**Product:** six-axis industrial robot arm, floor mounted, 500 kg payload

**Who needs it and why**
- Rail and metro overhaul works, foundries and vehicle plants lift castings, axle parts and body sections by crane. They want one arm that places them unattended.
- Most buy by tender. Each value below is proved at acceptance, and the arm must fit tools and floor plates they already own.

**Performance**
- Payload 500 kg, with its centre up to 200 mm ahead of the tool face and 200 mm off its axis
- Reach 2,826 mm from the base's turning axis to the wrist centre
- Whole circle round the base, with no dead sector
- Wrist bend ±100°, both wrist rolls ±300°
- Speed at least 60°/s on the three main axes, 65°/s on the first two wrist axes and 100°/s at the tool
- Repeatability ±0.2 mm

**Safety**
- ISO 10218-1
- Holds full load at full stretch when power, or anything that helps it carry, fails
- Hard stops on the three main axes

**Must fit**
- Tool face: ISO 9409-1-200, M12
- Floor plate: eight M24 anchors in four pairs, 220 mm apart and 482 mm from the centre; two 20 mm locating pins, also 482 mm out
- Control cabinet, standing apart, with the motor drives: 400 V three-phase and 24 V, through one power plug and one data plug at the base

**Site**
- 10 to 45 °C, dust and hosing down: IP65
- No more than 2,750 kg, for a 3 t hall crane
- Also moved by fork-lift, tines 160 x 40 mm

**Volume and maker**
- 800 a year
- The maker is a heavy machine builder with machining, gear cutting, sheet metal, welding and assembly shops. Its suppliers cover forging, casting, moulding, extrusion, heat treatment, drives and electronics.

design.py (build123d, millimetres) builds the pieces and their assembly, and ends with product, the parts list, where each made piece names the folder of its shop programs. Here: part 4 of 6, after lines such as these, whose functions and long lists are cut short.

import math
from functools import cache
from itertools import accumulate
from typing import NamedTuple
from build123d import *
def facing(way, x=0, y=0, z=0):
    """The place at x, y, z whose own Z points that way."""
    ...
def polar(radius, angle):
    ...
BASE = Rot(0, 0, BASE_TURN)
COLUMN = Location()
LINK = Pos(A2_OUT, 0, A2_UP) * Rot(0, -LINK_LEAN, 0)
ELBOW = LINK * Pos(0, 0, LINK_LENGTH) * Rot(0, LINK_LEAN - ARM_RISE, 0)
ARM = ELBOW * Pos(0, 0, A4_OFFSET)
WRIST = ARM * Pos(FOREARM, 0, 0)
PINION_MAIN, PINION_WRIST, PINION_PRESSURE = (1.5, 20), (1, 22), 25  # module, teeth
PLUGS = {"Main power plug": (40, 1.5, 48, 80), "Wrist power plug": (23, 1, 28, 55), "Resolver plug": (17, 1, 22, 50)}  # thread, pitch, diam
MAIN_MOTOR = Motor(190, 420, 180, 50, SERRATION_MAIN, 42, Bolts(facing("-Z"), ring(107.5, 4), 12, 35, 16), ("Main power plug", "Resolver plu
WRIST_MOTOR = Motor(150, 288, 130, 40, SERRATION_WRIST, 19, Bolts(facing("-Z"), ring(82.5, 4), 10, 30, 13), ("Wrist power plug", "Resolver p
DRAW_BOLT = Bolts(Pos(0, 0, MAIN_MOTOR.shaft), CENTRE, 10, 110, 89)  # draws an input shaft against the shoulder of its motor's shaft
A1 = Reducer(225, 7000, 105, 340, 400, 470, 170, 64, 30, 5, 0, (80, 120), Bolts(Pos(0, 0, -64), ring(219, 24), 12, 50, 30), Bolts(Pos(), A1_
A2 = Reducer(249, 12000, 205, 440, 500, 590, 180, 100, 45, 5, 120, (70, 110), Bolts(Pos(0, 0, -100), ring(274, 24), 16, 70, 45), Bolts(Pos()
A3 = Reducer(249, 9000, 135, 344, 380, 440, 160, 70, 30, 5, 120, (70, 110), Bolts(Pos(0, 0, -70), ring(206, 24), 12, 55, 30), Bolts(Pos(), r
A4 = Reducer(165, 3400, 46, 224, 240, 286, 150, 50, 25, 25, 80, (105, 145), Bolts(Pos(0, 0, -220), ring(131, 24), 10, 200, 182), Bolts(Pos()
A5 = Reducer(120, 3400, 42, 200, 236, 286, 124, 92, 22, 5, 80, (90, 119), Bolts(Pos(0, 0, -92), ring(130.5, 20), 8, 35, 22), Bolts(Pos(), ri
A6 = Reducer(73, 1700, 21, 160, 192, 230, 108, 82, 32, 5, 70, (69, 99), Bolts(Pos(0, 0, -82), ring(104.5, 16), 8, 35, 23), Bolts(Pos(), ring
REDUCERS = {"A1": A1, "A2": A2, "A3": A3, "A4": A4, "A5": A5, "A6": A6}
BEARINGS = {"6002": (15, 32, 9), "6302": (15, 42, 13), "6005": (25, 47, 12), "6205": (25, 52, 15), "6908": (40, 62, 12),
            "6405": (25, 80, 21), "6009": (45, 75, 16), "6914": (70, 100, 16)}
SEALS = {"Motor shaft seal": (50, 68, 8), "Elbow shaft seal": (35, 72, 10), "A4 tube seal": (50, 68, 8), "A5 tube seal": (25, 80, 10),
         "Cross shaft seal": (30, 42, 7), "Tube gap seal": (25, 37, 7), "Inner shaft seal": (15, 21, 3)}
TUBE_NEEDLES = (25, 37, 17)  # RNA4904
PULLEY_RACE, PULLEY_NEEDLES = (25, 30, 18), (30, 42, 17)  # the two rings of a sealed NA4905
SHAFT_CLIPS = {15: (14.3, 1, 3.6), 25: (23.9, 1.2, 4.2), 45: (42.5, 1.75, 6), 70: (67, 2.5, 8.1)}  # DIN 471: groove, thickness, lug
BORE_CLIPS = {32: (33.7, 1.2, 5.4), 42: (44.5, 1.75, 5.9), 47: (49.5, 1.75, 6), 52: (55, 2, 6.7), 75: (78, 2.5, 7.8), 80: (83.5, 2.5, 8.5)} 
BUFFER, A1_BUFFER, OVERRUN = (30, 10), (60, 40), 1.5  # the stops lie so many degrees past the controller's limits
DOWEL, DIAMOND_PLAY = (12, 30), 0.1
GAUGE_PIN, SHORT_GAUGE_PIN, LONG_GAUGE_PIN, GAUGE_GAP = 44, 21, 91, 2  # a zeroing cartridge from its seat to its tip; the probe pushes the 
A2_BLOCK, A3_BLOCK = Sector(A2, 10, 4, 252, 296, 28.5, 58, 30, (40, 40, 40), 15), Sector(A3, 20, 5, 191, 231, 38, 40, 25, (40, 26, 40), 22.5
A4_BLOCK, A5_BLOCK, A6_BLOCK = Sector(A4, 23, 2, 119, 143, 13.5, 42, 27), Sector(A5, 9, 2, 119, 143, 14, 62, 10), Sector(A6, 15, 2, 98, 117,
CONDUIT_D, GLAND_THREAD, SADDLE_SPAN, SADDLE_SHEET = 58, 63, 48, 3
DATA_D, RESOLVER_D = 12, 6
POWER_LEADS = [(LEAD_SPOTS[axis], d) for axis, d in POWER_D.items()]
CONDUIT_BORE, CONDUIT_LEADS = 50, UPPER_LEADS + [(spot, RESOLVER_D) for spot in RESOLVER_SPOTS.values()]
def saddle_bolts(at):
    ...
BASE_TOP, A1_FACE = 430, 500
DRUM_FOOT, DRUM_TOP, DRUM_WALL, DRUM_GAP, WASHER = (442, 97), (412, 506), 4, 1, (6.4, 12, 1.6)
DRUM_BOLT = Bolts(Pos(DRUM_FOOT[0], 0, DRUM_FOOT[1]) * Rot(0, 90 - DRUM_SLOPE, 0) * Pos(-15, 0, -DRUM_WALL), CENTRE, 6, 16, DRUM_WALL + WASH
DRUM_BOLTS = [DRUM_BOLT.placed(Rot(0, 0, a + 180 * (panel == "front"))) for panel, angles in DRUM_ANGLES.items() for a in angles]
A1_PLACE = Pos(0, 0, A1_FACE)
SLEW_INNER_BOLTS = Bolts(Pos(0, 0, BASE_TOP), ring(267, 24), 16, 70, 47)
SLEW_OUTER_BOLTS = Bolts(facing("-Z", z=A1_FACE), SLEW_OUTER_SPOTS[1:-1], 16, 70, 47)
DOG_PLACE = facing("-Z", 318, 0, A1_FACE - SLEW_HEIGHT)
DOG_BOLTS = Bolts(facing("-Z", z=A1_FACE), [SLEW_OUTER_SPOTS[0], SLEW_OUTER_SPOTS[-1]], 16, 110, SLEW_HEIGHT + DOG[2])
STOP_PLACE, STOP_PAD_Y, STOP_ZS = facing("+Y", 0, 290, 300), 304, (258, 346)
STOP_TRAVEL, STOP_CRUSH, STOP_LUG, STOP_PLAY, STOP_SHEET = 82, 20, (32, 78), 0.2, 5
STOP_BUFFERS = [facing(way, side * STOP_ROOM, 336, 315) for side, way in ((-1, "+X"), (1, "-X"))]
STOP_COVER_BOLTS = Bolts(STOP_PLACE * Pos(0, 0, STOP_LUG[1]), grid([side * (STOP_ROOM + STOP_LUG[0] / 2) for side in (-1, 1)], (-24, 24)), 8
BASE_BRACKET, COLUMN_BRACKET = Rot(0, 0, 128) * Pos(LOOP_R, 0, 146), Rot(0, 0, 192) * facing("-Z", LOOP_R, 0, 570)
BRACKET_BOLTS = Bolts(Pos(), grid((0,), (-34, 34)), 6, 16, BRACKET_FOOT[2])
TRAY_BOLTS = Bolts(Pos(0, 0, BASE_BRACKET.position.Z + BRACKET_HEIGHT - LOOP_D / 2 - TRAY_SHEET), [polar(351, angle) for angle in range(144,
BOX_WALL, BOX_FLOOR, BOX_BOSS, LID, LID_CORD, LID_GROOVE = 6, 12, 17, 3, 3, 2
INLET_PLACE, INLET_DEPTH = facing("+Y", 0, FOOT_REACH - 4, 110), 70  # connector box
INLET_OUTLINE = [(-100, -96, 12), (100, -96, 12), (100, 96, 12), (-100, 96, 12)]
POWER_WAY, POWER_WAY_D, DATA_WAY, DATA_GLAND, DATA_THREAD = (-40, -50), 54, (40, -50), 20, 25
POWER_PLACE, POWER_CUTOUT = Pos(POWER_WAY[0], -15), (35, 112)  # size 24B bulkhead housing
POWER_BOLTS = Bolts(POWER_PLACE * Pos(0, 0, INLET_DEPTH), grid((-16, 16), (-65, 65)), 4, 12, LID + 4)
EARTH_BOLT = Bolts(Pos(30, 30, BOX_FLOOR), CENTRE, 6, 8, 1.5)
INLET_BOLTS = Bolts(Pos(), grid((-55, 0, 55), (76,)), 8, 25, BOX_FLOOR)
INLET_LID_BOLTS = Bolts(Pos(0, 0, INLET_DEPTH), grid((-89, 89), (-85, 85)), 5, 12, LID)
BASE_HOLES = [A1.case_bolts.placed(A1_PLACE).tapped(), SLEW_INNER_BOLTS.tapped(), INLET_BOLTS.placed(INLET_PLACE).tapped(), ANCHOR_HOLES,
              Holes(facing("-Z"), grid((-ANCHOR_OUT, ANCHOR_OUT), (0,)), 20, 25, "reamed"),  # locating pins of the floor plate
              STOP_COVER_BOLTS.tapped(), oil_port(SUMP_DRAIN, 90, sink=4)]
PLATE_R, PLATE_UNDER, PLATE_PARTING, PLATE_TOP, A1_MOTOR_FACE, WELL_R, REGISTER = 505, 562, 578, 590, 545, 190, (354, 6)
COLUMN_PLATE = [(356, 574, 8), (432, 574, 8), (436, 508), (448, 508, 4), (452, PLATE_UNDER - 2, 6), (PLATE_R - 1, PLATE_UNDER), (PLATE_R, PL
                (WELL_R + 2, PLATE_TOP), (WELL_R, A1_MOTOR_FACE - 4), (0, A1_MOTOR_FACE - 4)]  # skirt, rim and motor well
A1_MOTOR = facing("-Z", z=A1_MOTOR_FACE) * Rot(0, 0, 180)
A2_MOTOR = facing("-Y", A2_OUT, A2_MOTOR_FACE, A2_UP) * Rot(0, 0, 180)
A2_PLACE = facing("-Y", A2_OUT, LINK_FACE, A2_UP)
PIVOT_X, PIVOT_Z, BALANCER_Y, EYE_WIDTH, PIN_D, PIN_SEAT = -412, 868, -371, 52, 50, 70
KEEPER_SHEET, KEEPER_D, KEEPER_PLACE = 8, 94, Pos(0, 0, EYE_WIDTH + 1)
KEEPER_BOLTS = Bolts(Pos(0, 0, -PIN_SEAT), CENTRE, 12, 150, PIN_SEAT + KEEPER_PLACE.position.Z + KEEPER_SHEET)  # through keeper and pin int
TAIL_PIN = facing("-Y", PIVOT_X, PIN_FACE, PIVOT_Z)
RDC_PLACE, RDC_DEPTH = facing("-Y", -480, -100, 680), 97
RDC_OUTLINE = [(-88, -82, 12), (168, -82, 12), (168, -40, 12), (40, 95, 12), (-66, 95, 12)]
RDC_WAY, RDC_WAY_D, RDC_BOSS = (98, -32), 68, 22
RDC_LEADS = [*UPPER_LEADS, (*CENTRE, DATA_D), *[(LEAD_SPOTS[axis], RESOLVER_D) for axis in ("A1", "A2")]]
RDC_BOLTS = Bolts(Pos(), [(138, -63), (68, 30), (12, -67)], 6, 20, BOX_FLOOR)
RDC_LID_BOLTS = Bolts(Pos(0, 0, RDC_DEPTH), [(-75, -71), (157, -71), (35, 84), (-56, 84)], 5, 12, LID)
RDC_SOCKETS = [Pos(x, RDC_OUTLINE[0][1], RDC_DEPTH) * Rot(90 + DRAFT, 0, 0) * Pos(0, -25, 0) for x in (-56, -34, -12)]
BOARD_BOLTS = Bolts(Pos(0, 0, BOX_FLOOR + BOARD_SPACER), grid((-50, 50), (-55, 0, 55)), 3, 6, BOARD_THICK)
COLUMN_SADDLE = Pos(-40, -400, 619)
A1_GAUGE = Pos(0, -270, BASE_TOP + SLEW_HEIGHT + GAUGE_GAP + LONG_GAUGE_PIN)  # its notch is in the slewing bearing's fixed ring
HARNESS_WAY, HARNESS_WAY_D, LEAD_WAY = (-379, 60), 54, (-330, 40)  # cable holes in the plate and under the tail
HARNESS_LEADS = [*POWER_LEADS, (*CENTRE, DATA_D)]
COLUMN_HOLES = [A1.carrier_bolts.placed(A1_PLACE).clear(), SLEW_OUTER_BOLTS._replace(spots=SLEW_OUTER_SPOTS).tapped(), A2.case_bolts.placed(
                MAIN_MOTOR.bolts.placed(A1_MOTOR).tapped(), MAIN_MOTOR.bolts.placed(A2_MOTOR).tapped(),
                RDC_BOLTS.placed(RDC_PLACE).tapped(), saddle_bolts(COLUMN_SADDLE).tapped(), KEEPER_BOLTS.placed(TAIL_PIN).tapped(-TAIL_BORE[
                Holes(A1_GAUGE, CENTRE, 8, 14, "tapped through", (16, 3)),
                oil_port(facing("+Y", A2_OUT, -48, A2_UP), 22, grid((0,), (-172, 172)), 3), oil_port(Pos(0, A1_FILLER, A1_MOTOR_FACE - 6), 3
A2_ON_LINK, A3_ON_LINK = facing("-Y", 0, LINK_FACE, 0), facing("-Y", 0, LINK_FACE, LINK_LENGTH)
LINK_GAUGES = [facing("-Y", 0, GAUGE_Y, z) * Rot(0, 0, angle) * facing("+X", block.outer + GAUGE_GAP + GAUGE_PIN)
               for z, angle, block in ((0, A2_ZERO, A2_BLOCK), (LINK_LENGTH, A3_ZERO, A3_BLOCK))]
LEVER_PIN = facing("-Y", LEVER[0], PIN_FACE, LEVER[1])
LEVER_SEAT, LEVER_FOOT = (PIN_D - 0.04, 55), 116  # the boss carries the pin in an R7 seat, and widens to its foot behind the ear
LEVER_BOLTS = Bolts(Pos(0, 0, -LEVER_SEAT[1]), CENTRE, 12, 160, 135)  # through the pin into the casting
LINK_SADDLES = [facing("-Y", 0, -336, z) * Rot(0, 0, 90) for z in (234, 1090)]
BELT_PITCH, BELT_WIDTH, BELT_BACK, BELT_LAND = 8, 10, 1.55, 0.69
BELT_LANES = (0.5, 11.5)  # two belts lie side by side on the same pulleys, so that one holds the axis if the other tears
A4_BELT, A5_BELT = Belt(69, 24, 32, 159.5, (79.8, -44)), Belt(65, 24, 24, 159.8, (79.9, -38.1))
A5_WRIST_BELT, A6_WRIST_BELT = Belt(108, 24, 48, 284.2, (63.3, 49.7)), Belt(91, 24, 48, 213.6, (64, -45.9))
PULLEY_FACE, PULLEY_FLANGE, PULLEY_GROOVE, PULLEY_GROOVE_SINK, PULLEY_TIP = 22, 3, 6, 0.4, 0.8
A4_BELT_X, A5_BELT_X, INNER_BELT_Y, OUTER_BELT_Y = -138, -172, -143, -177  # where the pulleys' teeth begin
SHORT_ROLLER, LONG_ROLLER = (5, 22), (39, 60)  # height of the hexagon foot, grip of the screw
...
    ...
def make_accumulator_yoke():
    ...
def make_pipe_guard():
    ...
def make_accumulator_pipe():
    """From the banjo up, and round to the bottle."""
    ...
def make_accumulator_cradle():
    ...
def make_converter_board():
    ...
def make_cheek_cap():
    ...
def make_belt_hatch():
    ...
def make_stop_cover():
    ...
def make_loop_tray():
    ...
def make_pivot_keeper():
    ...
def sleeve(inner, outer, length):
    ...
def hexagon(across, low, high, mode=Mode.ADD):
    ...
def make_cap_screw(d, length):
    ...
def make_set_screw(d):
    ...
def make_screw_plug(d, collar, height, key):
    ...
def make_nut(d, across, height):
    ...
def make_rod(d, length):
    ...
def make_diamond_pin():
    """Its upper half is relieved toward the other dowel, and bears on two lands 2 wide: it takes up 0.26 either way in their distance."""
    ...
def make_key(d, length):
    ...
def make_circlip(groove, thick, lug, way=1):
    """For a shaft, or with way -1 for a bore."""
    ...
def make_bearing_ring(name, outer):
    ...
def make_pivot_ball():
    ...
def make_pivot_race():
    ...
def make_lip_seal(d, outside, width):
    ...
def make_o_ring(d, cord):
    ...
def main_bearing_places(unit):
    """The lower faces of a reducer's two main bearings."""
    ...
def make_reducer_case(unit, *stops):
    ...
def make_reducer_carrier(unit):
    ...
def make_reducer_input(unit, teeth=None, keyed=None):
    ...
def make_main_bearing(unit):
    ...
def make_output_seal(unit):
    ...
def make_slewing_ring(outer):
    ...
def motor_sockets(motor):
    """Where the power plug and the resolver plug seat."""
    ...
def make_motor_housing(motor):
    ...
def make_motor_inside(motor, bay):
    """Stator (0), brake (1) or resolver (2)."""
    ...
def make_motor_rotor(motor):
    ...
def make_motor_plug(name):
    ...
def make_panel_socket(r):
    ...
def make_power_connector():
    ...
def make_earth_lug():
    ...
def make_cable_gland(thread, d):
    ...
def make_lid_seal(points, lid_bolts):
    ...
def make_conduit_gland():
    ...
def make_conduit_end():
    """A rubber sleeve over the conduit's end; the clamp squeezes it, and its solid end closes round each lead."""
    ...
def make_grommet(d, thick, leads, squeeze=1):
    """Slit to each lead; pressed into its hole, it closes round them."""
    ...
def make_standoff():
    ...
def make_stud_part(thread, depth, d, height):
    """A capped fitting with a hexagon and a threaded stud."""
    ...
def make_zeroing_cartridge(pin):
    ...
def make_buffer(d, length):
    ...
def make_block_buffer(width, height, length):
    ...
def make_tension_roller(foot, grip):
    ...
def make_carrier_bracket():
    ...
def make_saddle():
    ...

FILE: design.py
def make_accumulator():
    """Its neck's shoulder lies on z = 0."""
    r, stud, socket = BOTTLE_D / 2, UNION_THREAD[0] / 2, UNION_SOCKET - BOTTLE_STUD
    with BuildPart() as part:
        spin([(5, socket), (PIPE_D / 2, socket), (PIPE_D / 2, -BOTTLE_STUD), (stud, -BOTTLE_STUD), (stud, 0), (16, 0), (16, 30), (28, 34), (28, 46), (r, 65, 62), (r, 410, 56),
              (24, 426), (24, 438), (14, 440), (14, 460), (0, 460), (0, 410), (r - 8, 400, 50), (r - 8, 73, 56), (5, 56)])
        hexagon(36, 0, 14)
        boss(Pos(), 10, 30, mode=Mode.SUBTRACT)
    return part.part


def make_union_nut():
    """With its cutting ring."""
    across, length, threaded = UNION_NUT
    with BuildPart() as part:
        hexagon(across, -threaded, length - threaded - 4)
        boss(Pos(), across - 4, length - threaded)
        pocket(Pos(), UNION_THREAD[0], threaded)
        boss(Pos(), PIPE_D, length, mode=Mode.SUBTRACT)
    return part.part


def make_banjo():
    """Its ring lies about Y, and its leg points up."""
    top = BOTTLE_Z - PIPE_LEG + UNION_SOCKET - GALLERY_Z
    with BuildPart() as part:
        boss(facing("+Y", y=-BANJO / 2), BANJO, BANJO)
        boss(Pos(), UNION_THREAD[0], top)
        pocket(facing("+Y", y=BANJO / 2), BANJO_THREAD[0] + 0.4, BANJO)
        pocket(facing("+Y", y=7), BANJO_THREAD[0] + 5, 14)
        pocket(Pos(0, 0, top), PIPE_D, UNION_SOCKET)
        pocket(Pos(0, 0, top), PIPE_D - 2 * PIPE_WALL, top)
    return part.part


def make_banjo_bolt():
    with BuildPart() as part:
        boss(Pos(), BANJO_THREAD[0], -BANJO - 12)
        boss(Pos(), BANJO + 2, 4)
        hexagon(24, 4, 12)
        pocket(Pos(0, 0, -6), 11, BANJO + 6)
        pocket(facing("+Y", 0, BANJO / 2, -BANJO / 2), 8, BANJO)
    return part.part

def make_gauge():
    with BuildPart() as part:
        spin([(0, -12), (6, -12), (6, 0), (9, 0), (9, 8), (31.5, 8), (31.5, 34, 2), (28, 34), (28, 31), (0, 31)])
        slab([(-6, -2), (24, 0), (-6, 2)], Pos(0, 0, 31) * Rot(0, 0, 110), 1)  # pointer
        boss(Pos(0, 0, 31), 8, 2)
    return part.part


def make_bellows():
    """From the cylinder head's nose to the rod, close behind its eye."""
    cuff, length = HEAD_NOSE[1], LEVER_REACH.length - ROD_EYE_SHANK[0] - HEAD_BLOCK[1]
    folds = [(BELLOWS_D / 2 - 20 * (k % 2), cuff + 2 + k * (length - 10 - cuff) / (2 * BELLOWS_FOLDS)) for k in range(2 * BELLOWS_FOLDS)]
    outside = [(BELLOWS_CUFF / 2, 0), (BELLOWS_CUFF / 2, cuff - 3), *folds, (ROD_D / 2 + 2, length - 8), (ROD_D / 2 + 2, length)]
    with BuildPart() as part:
        spin(outside + [(r - 2, z) for r, z in outside[::-1]])
        pocket(facing("-Y", y=-BELLOWS_D / 2), BELLOWS_VENT, 12, [(0, folds[2 * k][1]) for k in VENTED_FOLDS])
    return part.part


def make_hose_clip(d):
    """A band of 9 and the housing of its worm screw."""
    with BuildPart() as part:
        hoop(d, d + 1.6, 0, 9)
        boss(facing("+X", -10, -d / 2 - 4.5, 4.5), 8, 20)
    return part.part


def make_belt(belt):
    with BuildPart() as part:
        with BuildLine() as back:
            for side in (1, -1):
                arcs = [ThreePointArc(*[centre + Vector(polar(radius + BELT_BACK, angle)) for angle in (meet, (meet + leave) / 2, leave)[::side]])
                        for centre, radius, meet, leave in belt_wheels(belt, side)[::side]]
                for before, after in zip(arcs, arcs[1:]):
                    Line(before @ 1, after @ 0)
        extrude(Face(back.wire(), [Wire.make_polygon(belt_teeth(belt, 1) + belt_teeth(belt, -1)[::-1])]), BELT_WIDTH, dir=(0, 0, 1))
    return part.part


# ================================================================ assembly
if __name__ == "__main__":
    FLIP = Rot(180, 0, 0)

    def at(place, z):
        return place * Pos(0, 0, z)

    motors = {"A1": A1_MOTOR, "A2": A2_MOTOR, "A3": ARM * A3_MOTOR, "A4": ARM * WRIST_MOTORS[0], "A5": ARM * WRIST_MOTORS[1], "A6": ARM * WRIST_MOTORS[2]}
    main_motors, wrist_motors = list(motors.values())[:3], list(motors.values())[3:]
    housings = {axis: place * Rot(0, 0, SOCKET_TURNS.get(axis, 0)) for axis, place in motors.items()}
    cases = {"A1": BASE * A1_PLACE, "A2": A2_PLACE, "A3": ARM * A3_PLACE, "A4": WRIST * A4_PLACE, "A5": WRIST * A5_PLACE, "A6": WRIST * A6_PLACE}
    carriers = {**cases, "A1": A1_PLACE, "A2": LINK * A2_ON_LINK, "A3": LINK * A3_ON_LINK}
    a4_pulley_shaft, a5_pulley_shaft = at(motors["A4"], COUPLING_GAP), at(motors["A5"], COUPLING_GAP)
    a4_tube, a5_tube, a6_shaft = (ARM * facing("+X", x) for x in (A4_TUBE_X, A5_TUBE_X, A6_SHAFT_X))
    a5_apex, a6_apex = (WRIST * facing("+X", x) * FLIP for x in CROSS_X)  # from the apex along each mitre gear's shaft
    a5_cross, a6_cross, a6_hollow = (WRIST * facing("-Y", x) * Rot(0, 0, MESH_TURN) for x in (*CROSS_X, 0))
    a6_input, a5_through = WRIST * facing("+X"), WRIST * A5_THROUGH_PLACE
    inlet, cheek, block, rod = BASE * INLET_PLACE, WRIST * A5_PLACE, WRIST * CARTRIDGE_PLACE, ROD_END * ROD_PLACE
    barrel, manifold = BALANCER * facing("+X"), BALANCER * MANIFOLD_PLACE
    inner_pulley, outer_pulley = -INNER_BELT_Y - PULLEY_FLANGE, -OUTER_BELT_Y - PULLEY_FLANGE
    a6_pulley = at(a6_hollow, PULLEY_HUB + A6_PULLEY.length) * FLIP
    bottles = [BALANCER * facing("-X", MANIFOLD_XS[0] - YOKE_SHEET, y, z) for y, z in BOTTLE_SPOTS]
    pipes = [BALANCER * Pos(PIPE_X, y, z - PIPE_LEG) for y, z in BOTTLE_SPOTS]
    clamp = ARM * ARM_SIDE * CLAMP_PLACE
    pivot_sides, eye_sides = ([eye * facing(way) for way in ("+Y", "-Y")] for eye in (BALANCER, ROD_END))
    saddles = [COLUMN_SADDLE, *[LINK * place for place in LINK_SADDLES]]

    # Cap screws: the body that carries them, their pattern and its places
    SCREWS = {
        "A1 case screw": ("base", A1.case_bolts, cases["A1"]), "A1 carrier screw": ("column", A1.carrier_bolts, carriers["A1"]),
        "A2 case screw": ("column", A2_BLOCK.bolts[1], cases["A2"]), "A2 carrier screw": ("link", A2.carrier_bolts, carriers["A2"]),
        "A3 case screw": ("arm", A3_BLOCK.bolts[1], cases["A3"]), "A3 carrier screw": ("link", A3.carrier_bolts, carriers["A3"]),
        "A4 case screw": ("arm", A4_BLOCK.bolts[1], cases["A4"]), "A4 carrier screw": ("fork", A4.carrier_bolts, carriers["A4"]),
        "A5 case screw": ("tilt", A5_BLOCK.bolts[1], cases["A5"]), "A5 carrier screw": ("fork", A5.carrier_bolts, carriers["A5"]),
        "A6 case screw": ("tilt", A6_BLOCK.bolts[1], cases["A6"]), "A6 carrier screw": ("flange", A6.carrier_bolts, carriers["A6"]),
        "Inner ring screw": ("base", SLEW_INNER_BOLTS, BASE), "Outer ring screw": ("column", SLEW_OUTER_BOLTS, COLUMN), "Dog screw": ("column", DOG_BOLTS, COLUMN),
        "A1 motor screw": ("column", MAIN_MOTOR.bolts, motors["A1"]), "A2 motor screw": ("column", MAIN_MOTOR.bolts, motors["A2"]),
        "A3 motor screw": ("arm", MAIN_MOTOR.bolts, motors["A3"]), "Wrist motor screw": ("arm", WRIST_MOTOR.bolts, *wrist_motors),
        "Drum screw": ("base", DRUM_BOLT._replace(at=Pos()), *[BASE * bolts.at for bolts in DRUM_BOLTS]),
        "Connector box screw": ("base", INLET_BOLTS, inlet), "Panel screw": ("base", INLET_LID_BOLTS, inlet),
        "Converter box screw": ("column", RDC_BOLTS, RDC_PLACE), "Lid screw": ("column", RDC_LID_BOLTS, RDC_PLACE), "Board screw": ("column", BOARD_BOLTS, RDC_PLACE),
        "A2 block screw": ("column", A2_BLOCK.bolts[0], cases["A2"]), "A3 block screw": ("arm", A3_BLOCK.bolts[0], cases["A3"]), "A4 block screw": ("arm", A4_BLOCK.bolts[0], cases["A4"]),
        "A5 block screw": ("tilt", A5_BLOCK.bolts[0], cases["A5"]), "A6 block screw": ("tilt", A6_BLOCK.bolts[0], cases["A6"]),
        "A4 roller screw": ("arm", ARM_ROLLERS[0], ARM), "A5 roller screw": ("arm", ARM_ROLLERS[1], ARM),
        "Inner roller screw": ("fork", WRIST_ROLLERS[0], WRIST), "Outer roller screw": ("fork", WRIST_ROLLERS[1], WRIST),
        **{f"{axis} draw bolt": (f"{axis} rotor", DRAW_BOLT, motors[axis]) for axis in ("A1", "A2", "A3")},
        "Stop cover screw": ("base", STOP_COVER_BOLTS, BASE), "Tray screw": ("base", TRAY_BOLTS, BASE),
        "Base bracket screw": ("base", BRACKET_BOLTS, BASE * BASE_BRACKET), "Column bracket screw": ("column", BRACKET_BOLTS, COLUMN_BRACKET),
        "Hatch screw": ("arm", HATCH_BOLTS, ARM * BELT_HATCH),
        "Power connector screw": ("base", POWER_BOLTS, inlet), "Earth screw": ("base", EARTH_BOLT, inlet),
        "Column saddle screw": ("column", saddle_bolts(Pos()), saddles[0]), "Link saddle screw": ("link", saddle_bolts(Pos()), *saddles[1:3]),
        "Clamp screw": ("arm", CLAMP_BOLTS, clamp), "Holder screw": ("arm", HOLDER_BOLTS, ARM * ARM_SIDE),
        "Counterweight screw": ("arm", WEIGHT_BOLTS, ARM * WEIGHT_PLACE), "Block screw": ("fork", CARTRIDGE_BOLTS, block),
        "Cover screw": ("fork", COVER_BOLTS, WRIST * COVER_PLACE), "Cheek screw": ("fork", CHEEK_BOLTS, cheek), "Cheek cap screw": ("fork", CAP_BOLTS, cheek),
        "Trunnion screw": ("tilt", TRUNNION_BOLTS, WRIST * TRUNNION_PLACE), "Manifold screw": ("cylinder", MANIFOLD_BOLTS, BALANCER),
        "Yoke screw": ("cylinder", YOKE_BOLTS, BALANCER), "Guard screw": ("cylinder", GUARD_BOLTS, BALANCER), "Guard tail screw": ("cylinder", GUARD_TAIL_BOLTS, BALANCER),
        "Piston screw": ("rod", PISTON_BOLTS, rod), "Pivot keeper screw": ("column", KEEPER_BOLTS, TAIL_PIN), "Lever pin screw": ("link", LEVER_BOLTS, LINK * LEVER_PIN)}

    # Rolling bearings: place, shaft, housing
    cross_shafts = [(a5_cross, "A5 cross shaft-1", "Bearing block-1"), (a6_cross, "A6 cross shaft-1", "Bearing block-1"), (a6_hollow, "A6 hollow shaft-1", "Trunnion-1")]
    NEEDLE_BEARINGS = {"NA4905": [(at(place, PULLEY_BEARING), shaft, housing) for place, shaft, housing in cross_shafts]}
    BALL_BEARINGS = {
        "6005": [(ARM * facing("+X", BULKHEAD[0], 0, MOTOR_ZS[0]), "A4 pulley shaft-1", "Arm housing-1"), (ARM * facing("+X", BULKHEAD[0], 0, MOTOR_ZS[1]), "A5 pulley shaft-1", "Arm housing-1"),
                 *[(at(place, GEAR_BEARING), shaft, housing) for place, shaft, housing in cross_shafts[:2]]],
        "6205": [(at(a6_hollow, GEAR_BEARING), "A6 hollow shaft-1", "Trunnion-1")],
        "6009": [(ARM * facing("+X", BULKHEAD[0]), "A4 drive tube-1", "Arm housing-1"), (at(ARM * WRIST_HOUSING_PLACE, WRIST_HOUSING.inner[1][1]), "A4 drive tube-1", "Wrist housing-1")],
        "6405": [(at(a5_apex, GEAR_BEARING), "A5 drive tube-1", "Wrist fork-1"), (at(a6_input, GEAR_BEARING), "A6 input shaft-1", "Tilting housing-1")],
        "6908": [(ELBOW * facing("-Y", y=ELBOW_BEARING_Y), "Elbow input shaft-1", "Arm housing-1")],
        "6002": [(WRIST * facing("+X", SHAFT_BEARING_X), "A6 drive shaft-1", "Wrist fork-1")],
        "6302": [(a6_pulley * PULLEY_CLIP * FLIP, "A5 through shaft-1", "A6 pulley-1")],
        "6914": [(at(WRIST * TRUNNION_PLACE, TRUNNION.grooves[0][1]) * FLIP, "Trunnion-1", "Wrist fork-1")]}

    # Keys and circlips lie in the keyways and grooves of their shafts, in this order
    shafts = {25: {"A4 pulley shaft": (A4_PULLEY_SHAFT, a4_pulley_shaft), "A5 pulley shaft": (A5_PULLEY_SHAFT, a5_pulley_shaft), "A5 drive tube": (A5_TUBE, a5_tube),
                   "A5 cross shaft": (A5_CROSS_SHAFT, at(a5_cross, SHAFT_TIP)), "A6 cross shaft": (A6_CROSS_SHAFT, at(a6_cross, SHAFT_TIP)),
                   "A6 hollow shaft": (A6_HOLLOW_SHAFT, at(a6_hollow, SHAFT_TIP)), "A6 input shaft": (A6_INPUT_SHAFT, at(a6_input, SHAFT_TIP))},
              45: {"A4 drive tube": (A4_TUBE, a4_tube)}, 15: {"A6 drive shaft": (A6_SHAFT, a6_shaft), "A5 through shaft": (A5_THROUGH_SHAFT, a5_through)},
              70: {"Trunnion": (TRUNNION, WRIST * TRUNNION_PLACE)}}
    keys = {d: [place * key_place(shape, k) for shape, place in row.values() for k in range(len(shape.keyways))] for d, row in shafts.items()}
    bore_clips = [*[block * place for place in CARTRIDGE_CLIPS], WRIST * TRUNNION_PLACE * TRUNNION_CLIP]
    clips, clips_of = {d: [] for d in shafts}, {}
    for d, row in shafts.items():
        for name, (shape, place) in row.items():
            clips_of[name] = [f"Shaft circlip {d}-{len(clips[d]) + n + 1}" for n in range(len(shape.grooves))]
            clips[d] += [at(place, z + 0.05) for _, z, _ in shape.grooves]

    def lanes(place):
        """The places of two belts on pulleys whose teeth begin here."""
        return [at(place, z) for z in BELT_LANES]

    def rollers(n, size):
        return copies(make_tension_roller(*size), *[at(frame * bolts.at, bolts.grip - size[1]) for frame, bolts in ((ARM, ARM_ROLLERS[n]), (WRIST, WRIST_ROLLERS[n]))])

    def motor_of(axis):
        return MAIN_MOTOR if motors[axis] in main_motors else WRIST_MOTOR

    def lead_plugs(name):
        return copies(make_motor_plug(name), *[place * socket for axis, place in housings.items() for socket, plug in zip(motor_sockets(motor_of(axis)), motor_of(axis).plugs) if plug == name])

    def screws(name):
        _, bolts, *places = SCREWS[name]
        return [place * bolts.at * Pos(x, y, bolts.grip) * make_cap_screw(bolts.d, bolts.length) for place in places for x, y in bolts.spots]

    def copies(shape, *places):
        return [place * shape for place in places]

    def rings(name, outer):
        return copies(make_bearing_ring(name, outer), *[row[0] for row in BALL_BEARINGS[name]])

    def main_bearings(axis):
        return copies(make_main_bearing(REDUCERS[axis]), *[at(cases[axis], z) for z in main_bearing_places(REDUCERS[axis])])

    def oil_ports(frame, patterns):
        return [frame * holes.at * Pos(x, y) for holes in patterns if holes.deep and holes.fine for x, y in holes.spots]

    plugs = [port for frame, patterns in ((BASE, BASE_HOLES), (COLUMN, COLUMN_HOLES), (ARM, ARM_HOLES), (ARM * WRIST_HOUSING_PLACE, WRIST_HOUSING_HOLES), (WRIST, TILT_HOLES),
                                          (cheek, CHEEK_HOLES)) for port in oil_ports(frame, patterns)]
    stop_blocks = {"A2": A2_BLOCK, "A3": A3_BLOCK}
    buffers = {"A1": [BASE * place for place in STOP_BUFFERS], "A5": [WRIST * place for place in THROAT_SLOPES],
               **{axis: [cases[axis] * stop.place * end for end in stop.ends] for axis, stop in stop_blocks.items()}}
    stop_dowels = [cases[axis] * stop.place * Pos(x, y, -DOWEL[1] / 2) for axis, stop in stop_blocks.items() for x, y in stop.dowels(Pos()).spots]
    gauges = [*[LINK * place for place in LINK_GAUGES], cheek * A5_GAUGE]
    piston = at(rod, -PISTON.inner[1][1])

    assembly = Compound(children=[
        BASE * make_base_frame(),  # Base frame-1
        BASE * make_left_drum_quarter(),  # Left drum quarter-1
        BASE * make_right_drum_quarter(),  # Right drum quarter-1
        BASE * Rot(0, 0, 180) * make_front_drum_half(),  # Front drum half-1
        *copies(sleeve(*WASHER), *[at(BASE * bolts.at, DRUM_WALL) for bolts in DRUM_BOLTS]),  # Drum washer
        at(BASE * STOP_PLACE, STOP_PLAY / 2) * make_stop_slide(),  # Stop slide-1
        BASE * STOP_COVER_BOLTS.at * make_stop_cover(),  # Stop cover-1
        BASE * TRAY_BOLTS.at * make_loop_tray(),  # Loop tray-1
        *copies(make_carrier_bracket(), BASE * BASE_BRACKET, COLUMN_BRACKET),  # Carrier bracket
        inlet * make_connector_box(),  # Connector box-1
        at(inlet, INLET_DEPTH) * make_connector_panel(),  # Connector panel-1
        at(inlet * POWER_PLACE, INLET_DEPTH + LID) * make_power_connector(),  # Power connector-1
        inlet * Pos(*DATA_WAY, INLET_DEPTH + LID) * make_panel_socket(DATA_THREAD / 2),  # Data connector-1
        *copies(make_nut(4, 7, 3.2), *[inlet * POWER_BOLTS.at * Pos(x, y) * FLIP for x, y in POWER_BOLTS.spots]),  # Power connector nut
        inlet * Pos(*DATA_WAY, INLET_DEPTH) * FLIP * make_nut(DATA_THREAD, 30, 6),  # Data connector nut-1
        inlet * Pos(*POWER_WAY) * make_grommet(POWER_WAY_D, BOX_FLOOR + 1, POWER_LEADS),  # Power grommet-1
        inlet * facing("-Z", *DATA_WAY) * make_cable_gland(DATA_GLAND, DATA_D),  # Data gland-1
        inlet * EARTH_BOLT.at * make_earth_lug(),  # Earth lug-1
        at(inlet, INLET_DEPTH - LID_GROOVE + LID_CORD / 2) * make_lid_seal(INLET_OUTLINE, INLET_LID_BOLTS),  # Panel seal-1
        at(BASE, BASE_TOP) * make_slewing_ring(False),  # Slewing bearing inner ring-1
        at(COLUMN, BASE_TOP) * make_slewing_ring(True),  # Slewing bearing outer ring-1
        COLUMN * make_rotating_column(),  # Rotating column-1
        DOG_PLACE * make_stop_dog(),  # Stop dog-1
        RDC_PLACE * make_converter_box(),  # Converter box-1
        RDC_PLACE * Pos(*RDC_WAY) * make_grommet(RDC_WAY_D, BOX_FLOOR + 1, RDC_LEADS, 1.5),  # Grommet-1
        Pos(*HARNESS_WAY, COLUMN_PLATE[0][1]) * make_grommet(HARNESS_WAY_D, PLATE_TOP - COLUMN_PLATE[0][1], HARNESS_LEADS),  # Harness grommet-1
        at(RDC_PLACE, RDC_DEPTH - LID_GROOVE + LID_CORD / 2) * make_lid_seal(RDC_OUTLINE, RDC_LID_BOLTS),  # Lid seal-1
        at(RDC_PLACE, RDC_DEPTH) * make_converter_lid(),  # Converter lid-1
        RDC_PLACE * BOARD_BOLTS.at * make_converter_board(),  # Converter board-1
        *copies(make_standoff(), *[RDC_PLACE * Pos(x, y, BOX_FLOOR) for x, y in BOARD_BOLTS.spots]),  # Standoff
        *copies(make_stud_part(12, 7, 17, 20), *[RDC_PLACE * place for place in RDC_SOCKETS]),  # Service socket
        RDC_PLACE * Pos(*RDC_WAY, RDC_DEPTH + LID) * make_conduit_gland(),  # Conduit gland-1
        RDC_PLACE * Pos(*RDC_WAY, RDC_DEPTH + LID) * FLIP * make_grommet(CONDUIT_BORE, 12, [((x, -y), d) for (x, y), d in CONDUIT_LEADS]),  # Gland insert-1
        ARM * CONDUIT_END * make_conduit_end(),  # Conduit end sleeve-1
        RDC_PLACE * Pos(*RDC_WAY, RDC_DEPTH) * FLIP * sleeve(GLAND_THREAD, 72, 6),  # Gland nut-1
        LINK * make_link_arm(),  # Link arm-1
        ARM * make_arm_housing(),  # Arm housing-1
        ARM * WEIGHT_PLACE * make_counterweight(),  # Counterweight-1

        ARM * ARM_SIDE * make_conduit_bracket(),  # Conduit bracket-1
        clamp * make_clamp_cap(),  # Clamp cap-1
        *copies(make_screw_plug(36, 42, 5, 19), *[ARM * BELT_PORTS.at * Pos(x, y) for x, y in BELT_PORTS.spots], WRIST * COVER_PLACE * COVER_PORT.at),  # Inspection plug
        ARM * BELT_HATCH * make_belt_hatch(),  # Belt hatch-1
        *copies(make_set_screw(8), *[ARM * place for place in KEY_WAYS]),  # Key hole plug
        ARM * WRIST_HOUSING_PLACE * make_wrist_housing(),  # Wrist housing-1
        WRIST * make_wrist_fork(),  # Wrist fork-1
        cheek * make_fork_cheek(),  # Fork cheek-1
        cheek * CAP_BOLTS.at * make_cheek_cap(),  # Cheek cap-1
        *copies(make_rod(*DOWEL), *[cheek * Pos(x, y, -18) for x, y in CHEEK_DOWELS]),  # Dowel
        *copies(make_rod(*DOWEL), *stop_dowels[::2]),  # Stop dowel
        *copies(make_diamond_pin(), *stop_dowels[1::2]),  # Diamond pin
        WRIST * COVER_PLACE * make_wrist_cover(),  # Wrist cover-1
        block * make_bearing_block(),  # Bearing block-1
        WRIST * make_tilting_housing(),  # Tilting housing-1
        WRIST * TRUNNION_PLACE * make_trunnion(),  # Trunnion-1
        at(carriers["A6"], -FLANGE_SKIRT) * make_tool_flange(),  # Tool flange-1
        cases["A2"] * A2_BLOCK.place * make_a2_stop_block(),  # A2 stop block-1
        cases["A3"] * A3_BLOCK.place * make_a3_stop_block(),  # A3 stop block-1
        cases["A4"] * A4_BLOCK.place * make_a4_gauge_block(),  # A4 gauge block-1
        cases["A5"] * A5_BLOCK.place * make_a5_notch_block(),  # A5 notch block-1
        cases["A6"] * A6_BLOCK.place * make_a6_gauge_block(),  # A6 gauge block-1

        *copies(make_motor_housing(MAIN_MOTOR), *main_motors),  # Main motor housing
        *copies(make_motor_inside(MAIN_MOTOR, 0), *main_motors),  # Main motor stator
        *copies(make_motor_inside(MAIN_MOTOR, 1), *main_motors),  # Main motor brake
        *copies(make_motor_inside(MAIN_MOTOR, 2), *main_motors),  # Main motor resolver
        *copies(make_motor_rotor(MAIN_MOTOR), *main_motors),  # Main motor rotor
        *copies(make_motor_housing(WRIST_MOTOR), *list(housings.values())[3:]),  # Wrist motor housing
        *copies(make_motor_inside(WRIST_MOTOR, 0), *wrist_motors),  # Wrist motor stator
        *copies(make_motor_inside(WRIST_MOTOR, 1), *wrist_motors),  # Wrist motor brake
        *copies(make_motor_inside(WRIST_MOTOR, 2), *wrist_motors),  # Wrist motor resolver
        *copies(make_motor_rotor(WRIST_MOTOR), *wrist_motors),  # Wrist motor rotor
        *lead_plugs("Main power plug"),  # Main power plug
        *lead_plugs("Wrist power plug"),  # Wrist power plug
        *lead_plugs("Resolver plug"),  # Resolver plug

        cases["A1"] * make_reducer_case(A1),  # A1 reducer case-1
        carriers["A1"] * make_reducer_carrier(A1),  # A1 reducer carrier-1
        at(A1_PLACE, 5 - sum(A1.gear)) * FLIP * make_reducer_input(A1, PINION_MAIN),  # A1 reducer input-1
        at(cases["A1"], -A1.nose) * FLIP * make_output_seal(A1),  # A1 output seal-1
        cases["A2"] * make_reducer_case(A2, A2_BLOCK),  # A2 reducer case-1
        carriers["A2"] * make_reducer_carrier(A2),  # A2 reducer carrier-1
        cases["A2"] * make_reducer_input(A2, PINION_MAIN),  # A2 reducer input-1
        at(cases["A2"], -A2.nose) * FLIP * make_output_seal(A2),  # A2 output seal-1
        *main_bearings("A2"),  # A2 main bearing
        cases["A3"] * make_reducer_case(A3, A3_BLOCK),  # A3 reducer case-1
        carriers["A3"] * make_reducer_carrier(A3),  # A3 reducer carrier-1
        cases["A3"] * make_reducer_input(A3, PINION_MAIN),  # A3 reducer input-1
        at(cases["A3"], -A3.nose) * FLIP * make_output_seal(A3),  # A3 output seal-1
        *main_bearings("A3"),  # A3 main bearing
        cases["A4"] * make_reducer_case(A4),  # A4 reducer case-1
        carriers["A4"] * make_reducer_carrier(A4),  # A4 reducer carrier-1
        cases["A4"] * make_reducer_input(A4, keyed=45),  # A4 reducer input-1
        at(cases["A4"], -A4.nose) * FLIP * make_output_seal(A4),  # A4 output seal-1
        *main_bearings("A4"),  # A4 main bearing
        cases["A5"] * make_reducer_case(A5),  # A5 reducer case-1
        carriers["A5"] * make_reducer_carrier(A5),  # A5 reducer carrier-1
        cases["A5"] * make_reducer_input(A5, keyed=15),  # A5 reducer input-1
        at(cases["A5"], -A5.nose) * FLIP * make_output_seal(A5),  # A5 output seal-1
        *main_bearings("A5"),  # A5 main bearing
        cases["A6"] * make_reducer_case(A6),  # A6 reducer case-1
        carriers["A6"] * make_reducer_carrier(A6),  # A6 reducer carrier-1
        cases["A6"] * make_reducer_input(A6, PINION_WRIST),  # A6 reducer input-1
        at(cases["A6"], -A6.nose) * FLIP * make_output_seal(A6),  # A6 output seal-1
        *main_bearings("A6"),  # A6 main bearing

        *copies(make_input_shaft(), at(motors["A1"], INPUT_GAP), at(motors["A2"], INPUT_GAP)),  # Input shaft
        at(motors["A3"], INPUT_GAP) * make_elbow_input_shaft(),  # Elbow input shaft-1
        a4_pulley_shaft * make_a4_pulley_shaft(),  # A4 pulley shaft-1
        a5_pulley_shaft * make_a5_pulley_shaft(),  # A5 pulley shaft-1
        at(motors["A6"], COUPLING_GAP) * make_coupling(),  # Coupling-1
        *copies(make_set_screw(SET_SCREW_HOLE.d), a4_pulley_shaft * SET_SCREW_HOLE.at, a5_pulley_shaft * SET_SCREW_HOLE.at),  # Set screw
        a4_tube * make_a4_drive_tube(),  # A4 drive tube-1
        ARM * facing("-X", BULKHEAD[0] - 0.15) * sleeve(*SUPPORT_RING),  # Support ring-1
        a5_tube * make_a5_drive_tube(),  # A5 drive tube-1
        a6_shaft * make_a6_drive_shaft(),  # A6 drive shaft-1
        at(a5_cross, SHAFT_TIP) * make_a5_cross_shaft(),  # A5 cross shaft-1
        at(a6_cross, SHAFT_TIP) * make_a6_cross_shaft(),  # A6 cross shaft-1
        at(a6_hollow, SHAFT_TIP) * make_a6_hollow_shaft(),  # A6 hollow shaft-1
        at(a6_input, SHAFT_TIP) * make_a6_input_shaft(),  # A6 input shaft-1
        a5_through * make_a5_through_shaft(),  # A5 through shaft-1
        *copies(make_mitre_gear(), *[place * FLIP for place in (a5_apex, a5_cross, a6_cross, a6_hollow, a6_input)]),  # Mitre gear
        a6_apex * FLIP * make_a6_mitre_gear(),  # A6 mitre gear-1
        *copies(make_small_pulley(), at(a4_pulley_shaft, A4_PULLEY_SHAFT.outer[0][1]), at(a5_pulley_shaft, A5_PULLEY_SHAFT.outer[0][1]),
                ARM * facing("+X", A5_BELT_X + PULLEY_LENGTH) * FLIP, at(a5_cross, outer_pulley), at(a6_cross, inner_pulley)),  # Small pulley
        ARM * facing("+X", A4_BELT_X + PULLEY_LENGTH) * FLIP * make_a4_pulley(),  # A4 pulley-1
        WRIST * facing("-Y", y=OUTER_BELT_Y - PULLEY_LENGTH) * FLIP * make_a5_pulley(),  # A5 pulley-1
        a6_pulley * make_a6_pulley(),  # A6 pulley-1
        *copies(make_spacer_ring(), *[at(place, MITRE_END) for place in (a5_apex, a5_cross, a6_cross, a6_hollow, a6_input)], at(a6_cross, inner_pulley - SPACER),
                ARM * facing("-X", BULKHEAD[0], 0, MOTOR_ZS[0])),  # Spacer ring
        *copies(make_spacer_sleeve(), ARM * facing("-X", BULKHEAD[0], 0, MOTOR_ZS[1]), at(a5_cross, outer_pulley - SLEEVE)),  # Spacer sleeve
        *copies(make_belt(A4_BELT), *lanes(ARM * facing("+X", A4_BELT_X, 0, MOTOR_ZS[0]) * Rot(0, 0, 90))),  # A4 belt
        *copies(make_belt(A5_BELT), *lanes(ARM * facing("+X", A5_BELT_X) * Rot(0, 0, 90))),  # A5 belt
        *copies(make_belt(A5_WRIST_BELT), *lanes(WRIST * facing("-Y", CROSS_X[0], OUTER_BELT_Y))),  # A5 wrist belt
        *copies(make_belt(A6_WRIST_BELT), *lanes(WRIST * facing("-Y", CROSS_X[1], INNER_BELT_Y))),  # A6 wrist belt
        *rollers(0, SHORT_ROLLER),  # Short tension roller
        *rollers(1, LONG_ROLLER),  # Long tension roller
        *copies(sleeve(D15 + 0.06, 17.04, 20), at(a5_tube, A5_TUBE.inner[1][1]) * FLIP, at(a5_tube, A5_TUBE.inner[2][1])),  # Steady bush
        a4_tube * sleeve(D25 + 0.04, *TUBE_NEEDLES[1:]),  # Tube needle bearing-1
        WRIST * SHAFT_BEARING_CLIP * make_circlip(*BORE_CLIPS[32], -1),  # Bore circlip 32-1
        *copies(make_circlip(*BORE_CLIPS[42], -1), a6_pulley * PULLEY_CLIP, *[place * NEEDLE_CLIP for place in bore_clips]),  # Bore circlip 42
        *copies(make_key(25, A5_TUBE.key_length), *keys[25], *keys[45]),  # Low key
        *copies(make_key(15, A6_SHAFT.key_length), *keys[15][:2]),  # Key
        *copies(make_key(15, A5_THROUGH_SHAFT.key_length), *keys[15][2:]),  # Long key
        *copies(make_circlip(*SHAFT_CLIPS[15]), *clips[15]),  # Shaft circlip 15
        *copies(make_circlip(*SHAFT_CLIPS[25]), *clips[25]),  # Shaft circlip 25
        *copies(make_circlip(*SHAFT_CLIPS[45]), *clips[45]),  # Shaft circlip 45
        *copies(make_circlip(*SHAFT_CLIPS[70]), *clips[70]),  # Shaft circlip 70
        *copies(make_circlip(*BORE_CLIPS[47], -1), *bore_clips[:2]),  # Bore circlip 47
        bore_clips[2] * make_circlip(*BORE_CLIPS[52], -1),  # Bore circlip 52-1
        *copies(make_circlip(*BORE_CLIPS[80], -1), WRIST * FORK_CLIP, WRIST * TILT_CLIP),  # Bore circlip 80
        *rings("6002", False),  # Bearing 6002 inner ring
        *rings("6002", True),  # Bearing 6002 outer ring
        *rings("6302", False),  # Bearing 6302 inner ring
        *rings("6302", True),  # Bearing 6302 outer ring
        *rings("6005", False),  # Bearing 6005 inner ring
        *rings("6005", True),  # Bearing 6005 outer ring
        *rings("6205", False),  # Bearing 6205 inner ring
        *rings("6205", True),  # Bearing 6205 outer ring
        *rings("6908", False),  # Bearing 6908 inner ring
        *rings("6908", True),  # Bearing 6908 outer ring
        *rings("6405", False),  # Bearing 6405 inner ring
        *rings("6405", True),  # Bearing 6405 outer ring
        *rings("6009", False),  # Bearing 6009 inner ring
        *rings("6009", True),  # Bearing 6009 outer ring
        *rings("6914", False),  # Bearing 6914 inner ring
        *rings("6914", True),  # Bearing 6914 outer ring
        *copies(sleeve(*PULLEY_RACE), *[row[0] for row in NEEDLE_BEARINGS["NA4905"]]),  # Bearing NA4905 inner ring
        *copies(sleeve(PULLEY_NEEDLES[0] + 0.06, *PULLEY_NEEDLES[1:]), *[at(row[0], NEEDLE_INSET) for row in NEEDLE_BEARINGS["NA4905"]]),  # Bearing NA4905 outer ring
        *copies(make_lip_seal(*SEALS["Motor shaft seal"]), at(motors["A1"], 20), at(motors["A2"], 20)),  # Motor shaft seal
        ELBOW * facing("-Y", y=ELBOW_WALL[0] + 10) * make_lip_seal(*SEALS["Elbow shaft seal"]),  # Elbow shaft seal-1
        at(ARM * WRIST_HOUSING_PLACE, WRIST_HOUSING.inner[0][1]) * make_lip_seal(*SEALS["A4 tube seal"]),  # A4 tube seal-1
        at(WRIST * FORK_CLIP, 18) * FLIP * make_lip_seal(*SEALS["A5 tube seal"]),  # A5 tube seal-1
        *copies(make_lip_seal(*SEALS["Cross shaft seal"]), *[at(place, GEAR_BEARING + 24) * FLIP for place in (a5_cross, a6_cross, a6_hollow)]),  # Cross shaft seal
        at(a4_tube, A4_TUBE.inner[1][1]) * make_lip_seal(*SEALS["Tube gap seal"]),  # Tube gap seal-1
        *copies(make_lip_seal(*SEALS["Inner shaft seal"]), a5_tube, at(a6_hollow, SHAFT_TIP + 3) * FLIP),  # Inner shaft seal

        *copies(make_buffer(*A1_BUFFER), *buffers["A1"]),  # A1 buffer
        *copies(make_block_buffer(*A2_BLOCK.buffer), *buffers["A2"]),  # A2 buffer
        *copies(make_block_buffer(*A3_BLOCK.buffer), *buffers["A3"]),  # A3 buffer
        *copies(make_buffer(*BUFFER), *buffers["A5"]),  # Buffer
        A1_GAUGE * make_zeroing_cartridge(LONG_GAUGE_PIN),  # Long zeroing cartridge-1
        *copies(make_zeroing_cartridge(GAUGE_PIN), *gauges),  # Zeroing cartridge
        *copies(make_zeroing_cartridge(SHORT_GAUGE_PIN), cases["A4"] * A4_BLOCK.place * A4_GAUGE, cases["A6"] * A6_BLOCK.place * A6_GAUGE),  # Short zeroing cartridge
        *copies(make_screw_plug(12, 17, 3, 6), *plugs),  # Oil plug
        oil_ports(BALANCER, MANIFOLD_HOLES)[0] * make_screw_plug(12, 17, 3, 6),  # Bursting disc-1
        oil_ports(BALANCER, MANIFOLD_HOLES)[1] * make_stud_part(12, 12, 17, 24),  # Fill valve-1
        saddles[0] * make_saddle(),  # Conduit saddle-1
        *copies(make_saddle(), *saddles[1:]),  # Black saddle

        BALANCER * make_cylinder_eye(),  # Cylinder eye-1
        at(barrel, EYE_BLOCK[1] - TUBE_SOCKET) * make_cylinder_tube(),  # Cylinder tube-1
        BALANCER * make_cylinder_head(),  # Cylinder head-1
        BALANCER * make_manifold(),  # Manifold-1
        at(barrel, MANIFOLD_XS[0] - YOKE_SHEET) * make_accumulator_yoke(),  # Accumulator yoke-1
        *copies(make_accumulator_pipe(), *pipes),  # Accumulator pipe
        *copies(make_union_nut(), *[at(end, UNION_SOCKET) for place in pipes for end in (place, place * facing("+X", -PIPE_LEG, 0, PIPE_LEG))]),  # Union nut
        *copies(make_banjo(), *[BALANCER * Pos(PIPE_X, y, GALLERY_Z) for y, _ in BOTTLE_SPOTS]),  # Banjo
        *copies(make_banjo_bolt(), *[at(BALANCER * place, BANJO) for place in BANJO_PORTS]),  # Banjo bolt
        BALANCER * make_pipe_guard(),  # Pipe guard-1
        at(barrel, EYE_BLOCK[1]) * make_accumulator_cradle(),  # Accumulator cradle-1
        rod * make_piston_rod(),  # Piston rod-1
        piston * make_piston(),  # Piston-1
        ROD_END * facing("-Y") * make_rod_eye(),  # Rod eye-1
        at(TAIL_PIN, -PIN_SEAT) * make_pivot_pin(),  # Pivot pin-1
        TAIL_PIN * KEEPER_PLACE * make_pivot_keeper(),  # Pivot keeper-1
        at(LINK * LEVER_PIN, -LEVER_SEAT[1]) * make_lever_pin(),  # Lever pin-1
        pivot_sides[0] * make_pivot_ball(),  # Pivot bearing inner ring-1
        pivot_sides[0] * make_pivot_race(),  # Pivot bearing outer ring-1
        BALANCER * PIVOT_CLIP * make_circlip(*BORE_CLIPS[PIVOT_RACE_D], -1),  # Bore circlip 75-1
        *copies(make_pivot_spacer(), *[at(side, PIVOT_BALL_WIDTH / 2) for side in pivot_sides]),  # Pivot spacer
        at(eye_sides[0], -EYE_BUSH_WIDTH / 2) * sleeve(PIN_D + 0.06, EYE_BUSH_D + 0.04, EYE_BUSH_WIDTH),  # Rod eye bush-1
        *copies(make_o_ring(*EYE_RING), *[at(side, EYE_WIDTH / 2 - 0.7) for side in eye_sides]),  # Eye O-ring
        BALANCER * BREATHER * make_stud_part(12, 10, 17, 12),  # Breather-1
        *copies(make_rod(TIE_D, TIE_LENGTH), *[barrel * Pos(x, y, EYE_BLOCK[1] - TIE_DEPTH) for x, y in TIE_SPOTS]),  # Tie rod
        *copies(make_nut(TIE_D, *TIE_NUT), *[barrel * Pos(x, y, HEAD_BLOCK[1]) for x, y in TIE_SPOTS], *[barrel * Pos(x, y, EYE_BLOCK[1] + CRADLE_SHEET) for x, y in TIE_SPOTS if y > 0]),  # Tie nut
        at(barrel, EYE_BLOCK[1] - TUBE_SOCKET + CYLINDER_TUBE.grooves[0][1] + 1.35) * make_o_ring(97, 2),  # Tube O-ring-1
        at(manifold, 0.75) * make_o_ring(10, 2),  # Port O-ring-1
        BALANCER * ROD_SEAL_PLACE * make_lip_seal(ROD_D - 1.2, *ROD_SEAL),  # Rod seal-1
        at(piston, PISTON.grooves[0][1]) * make_lip_seal(PISTON.grooves[0][0], BORE_D + 1.2, 10),  # Piston seal-1
        at(rod, PISTON_ROD.grooves[0][1] + 2) * make_o_ring(35, 3),  # Rod O-ring-1
        at(barrel, HEAD_BLOCK[1] + HEAD_NOSE[1] - 30) * sleeve(ROD_D + 0.03, ROD_D + 4, 30),  # Rod bush-1
        at(barrel, HEAD_BLOCK[1]) * make_bellows(),  # Bellows-1
        at(barrel, HEAD_BLOCK[1] + 2) * make_hose_clip(BELLOWS_CUFF - 0.3),  # Hose clip-1
        *copies(make_nut(UNION_THREAD[0], *LOCK_NUT), *[barrel * Pos(y, z, MANIFOLD_XS[0]) for y, z in BOTTLE_SPOTS]),  # Neck nut
        *copies(make_accumulator(), *bottles),  # Accumulator
        BALANCER * GAUGE_PLACE * sleeve(*BONDED_SEALS["Gauge seal"]),  # Gauge seal-1
        at(BALANCER * GAUGE_PLACE, BONDED_SEALS["Gauge seal"][2]) * make_gauge(),  # Pressure gauge-1

        *screws("A1 case screw"),  # A1 case screw
        *screws("A1 carrier screw"),  # A1 carrier screw
        *screws("A2 case screw"),  # A2 case screw
        *screws("A2 carrier screw"),  # A2 carrier screw
        *screws("A3 case screw"),  # A3 case screw
        *screws("A3 carrier screw"),  # A3 carrier screw
        *screws("A4 case screw"),  # A4 case screw
        *screws("A4 carrier screw"),  # A4 carrier screw
        *screws("A5 case screw"),  # A5 case screw
        *screws("A5 carrier screw"),  # A5 carrier screw
        *screws("A6 case screw"),  # A6 case screw
        *screws("A6 carrier screw"),  # A6 carrier screw
        *screws("Inner ring screw"),  # Inner ring screw
        *screws("Outer ring screw"),  # Outer ring screw
        *screws("Dog screw"),  # Dog screw
        *screws("A1 motor screw"),  # A1 motor screw
        *screws("A2 motor screw"),  # A2 motor screw
        *screws("A3 motor screw"),  # A3 motor screw
        *screws("Wrist motor screw"),  # Wrist motor screw
        *screws("Drum screw"),  # Drum screw
        *screws("Connector box screw"),  # Connector box screw
        *screws("Panel screw"),  # Panel screw
        *screws("Converter box screw"),  # Converter box screw
        *screws("Lid screw"),  # Lid screw
        *screws("Board screw"),  # Board screw
        *screws("A2 block screw"),  # A2 block screw
        *screws("A3 block screw"),  # A3 block screw
        *screws("A4 block screw"),  # A4 block screw
        *screws("A5 block screw"),  # A5 block screw
        *screws("A6 block screw"),  # A6 block screw
        *screws("A4 roller screw"),  # A4 roller screw
        *screws("A5 roller screw"),  # A5 roller screw
        *screws("Inner roller screw"),  # Inner roller screw
        *screws("Outer roller screw"),  # Outer roller screw
        *screws("Power connector screw"),  # Power connector screw
        *screws("Earth screw"),  # Earth screw
        *screws("Column saddle screw"),  # Column saddle screw
        *screws("Link saddle screw"),  # Link saddle screw
        *screws("Clamp screw"),  # Clamp screw
        *screws("Holder screw"),  # Holder screw
        *screws("Counterweight screw"),  # Counterweight screw
        *screws("Block screw"),  # Block screw
        *screws("Cover screw"),  # Cover screw
        *screws("Cheek screw"),  # Cheek screw
        *screws("Cheek cap screw"),  # Cheek cap screw
        *screws("Trunnion screw"),  # Trunnion screw
        *screws("Manifold screw"),  # Manifold screw
        *screws("Piston screw"),  # Piston screw
        *screws("Pivot keeper screw"),  # Pivot keeper screw
        *screws("Lever pin screw"),  # Lever pin screw
        *screws("Yoke screw"),  # Yoke screw
        *screws("Guard screw"),  # Guard screw
        *screws("Guard tail screw"),  # Guard tail screw
        *screws("A1 draw bolt"),  # A1 draw bolt
        *screws("A2 draw bolt"),  # A2 draw bolt
        *screws("A3 draw bolt"),  # A3 draw bolt
        *screws("Stop cover screw"),  # Stop cover screw
        *screws("Tray screw"),  # Tray screw
        *screws("Base bracket screw"),  # Base bracket screw
        *screws("Column bracket screw"),  # Column bracket screw
        *screws("Hatch screw"),  # Hatch screw
    ])

    # ------------------------------------------------------------ what each piece is
    ORANGE, BLACK, GREY, STEEL = "#ea7420 paint", "#17191b paint", "#808284 paint", "bright steel"
    IRON, LIGHT_ALLOY, SHAFT_STEEL, GEAR_STEEL = "ductile iron", "aluminium A356", "alloy steel 42CrMo4", "case-hardening steel 16MnCr5"

    def made(material, finish, *names):
        return {name: {"folder": name.lower().replace(" ", "_"), "material": material, "finish": finish} for name in names}

    def bought(name, grams, material="steel", finish=STEEL, **more):
        return {"bought": name, "material": material, "finish": finish, "grams": round(grams, 1), **more}

    def point(place, *xyz):
        return [round(v, 3) for v in (place * Pos(*xyz)).position]

    def way(place, x=0, y=0, z=1):
        return [round(v, 6) for v in ((place * Pos(x, y, z)).position - place.position).normalized()]

    def thread(male, d, pitch, length, place=Location()):
        return {"male": male, "d": d, "pitch": pitch, "from": point(place), "to": point(place, 0, 0, length)}

    def reducer_pieces(axis, case_finish):
        unit = REDUCERS[axis]
        borne = "component set without main bearings, carrier free to float 0.5 along its axis" if unit is A1 else "with angular contact main bearings"  # the slewing ring alone bears A1
        name, holes = f"cycloidal reducer {unit.ratio} to 1, {unit.rated} N m, {borne}", unit.carrier_bolts.tapped()
        return {f"{axis} reducer case": bought(name, 300 * unit.kg, finish=case_finish),
                f"{axis} reducer carrier": bought(name, 700 * unit.kg - 10.2 * unit.carrier - 600, finish=case_finish, threads=[thread(False, holes.d, holes.pitch, -holes.depth, Pos(x, y)) for x, y in holes.spots]),
                f"{axis} reducer input": bought(name, 600), **({} if unit is A1 else {f"{axis} main bearing": bought(name, 5 * unit.carrier)}),
                f"{axis} output seal": bought(name, 0.2 * unit.carrier, "rubber FKM", "black rubber")}

    def motor_pieces(prefix, motor, name):
        return {f"{prefix} housing": bought(name, 240 * motor.kg, "aluminium", "#2b2d30 paint", threads=[thread(True, *PLUGS[plug][:2], 12, place) for place, plug in zip(motor_sockets(motor), motor.plugs)]),
                f"{prefix} stator": bought(name, 400 * motor.kg, finish="copper"), f"{prefix} rotor": bought(name, 280 * motor.kg),
                f"{prefix} brake": bought(name, 80 * motor.kg - 200), f"{prefix} resolver": bought(name, 200)}

    def bearing_piece(name, share):
        d, outside, width = BEARINGS[name]
        return bought(f"sealed deep groove ball bearing {name}-2RS, {d} x {outside} x {width}", share * 0.0043 * (outside ** 2 - d ** 2) * width, "bearing steel")

    pieces = {
        **made(IRON, ORANGE, "Base frame", "Rotating column", "Link arm", "Wrist housing", "Wrist fork", "Fork cheek", "Tilting housing"),
        **made(LIGHT_ALLOY, ORANGE, "Arm housing", "Wrist cover"), **made(LIGHT_ALLOY, GREY, "Converter box", "Connector box"),
        **made("cast iron", "#4a4c50 paint", "Counterweight"), **made(IRON, "#5c5d60 paint", "Cylinder eye"),
        **made("ABS", "#14181b plastic", "Front drum half", "Left drum quarter", "Right drum quarter"),
        **made("aluminium 5052-H32", GREY, "Converter lid", "Connector panel"), **made("aluminium 5052-H32", ORANGE, "Cheek cap", "Belt hatch"),
        **made(LIGHT_ALLOY, BLACK, "Conduit bracket", "Clamp cap"), **made("stainless steel 316", "stainless steel", "Accumulator pipe"), **made(GEAR_STEEL, "#b9501a paint", "Lever pin"),
        **made("mild steel S235", BLACK, "Pipe guard", "Accumulator cradle", "Accumulator yoke"), **made("mild steel S235", "zinc steel", "Pivot keeper", "Stop cover", "Loop tray"),
        **made(SHAFT_STEEL, STEEL, "Input shaft", "Elbow input shaft", "A6 input shaft", "A4 pulley shaft", "A5 pulley shaft", "Coupling", "A4 drive tube", "A5 drive tube",
               "A6 drive shaft", "A5 cross shaft", "A6 cross shaft", "A6 hollow shaft", "A5 through shaft", "Trunnion"),
        **made(SHAFT_STEEL, "blackened steel", "Tool flange", "Stop dog", "Stop slide"), **made(GEAR_STEEL, STEEL, "Mitre gear", "A6 mitre gear", "Pivot pin"),
        **made("steel C45", STEEL, "Spacer ring", "Spacer sleeve", "Pivot spacer"), **made(IRON, STEEL, "Piston"),
        **made("steel C45", "blackened steel", "Rod eye", "Cylinder head", "Manifold", "A2 stop block", "A3 stop block",
               "A4 gauge block", "A5 notch block", "A6 gauge block", "Small pulley", "A4 pulley", "A5 pulley", "A6 pulley"), **made(SHAFT_STEEL, "chrome", "Piston rod"),
        **made("structural steel S355", "#2b2d30 paint", "Cylinder tube"), **made("aluminium 7075-T6", "aluminium", "Bearing block"), **made("FR4", "green plastic", "Converter board"),
        **reducer_pieces("A1", BLACK), **reducer_pieces("A2", BLACK), **reducer_pieces("A3", ORANGE), **reducer_pieces("A4", ORANGE), **reducer_pieces("A5", ORANGE),
        **reducer_pieces("A6", "blackened steel"),
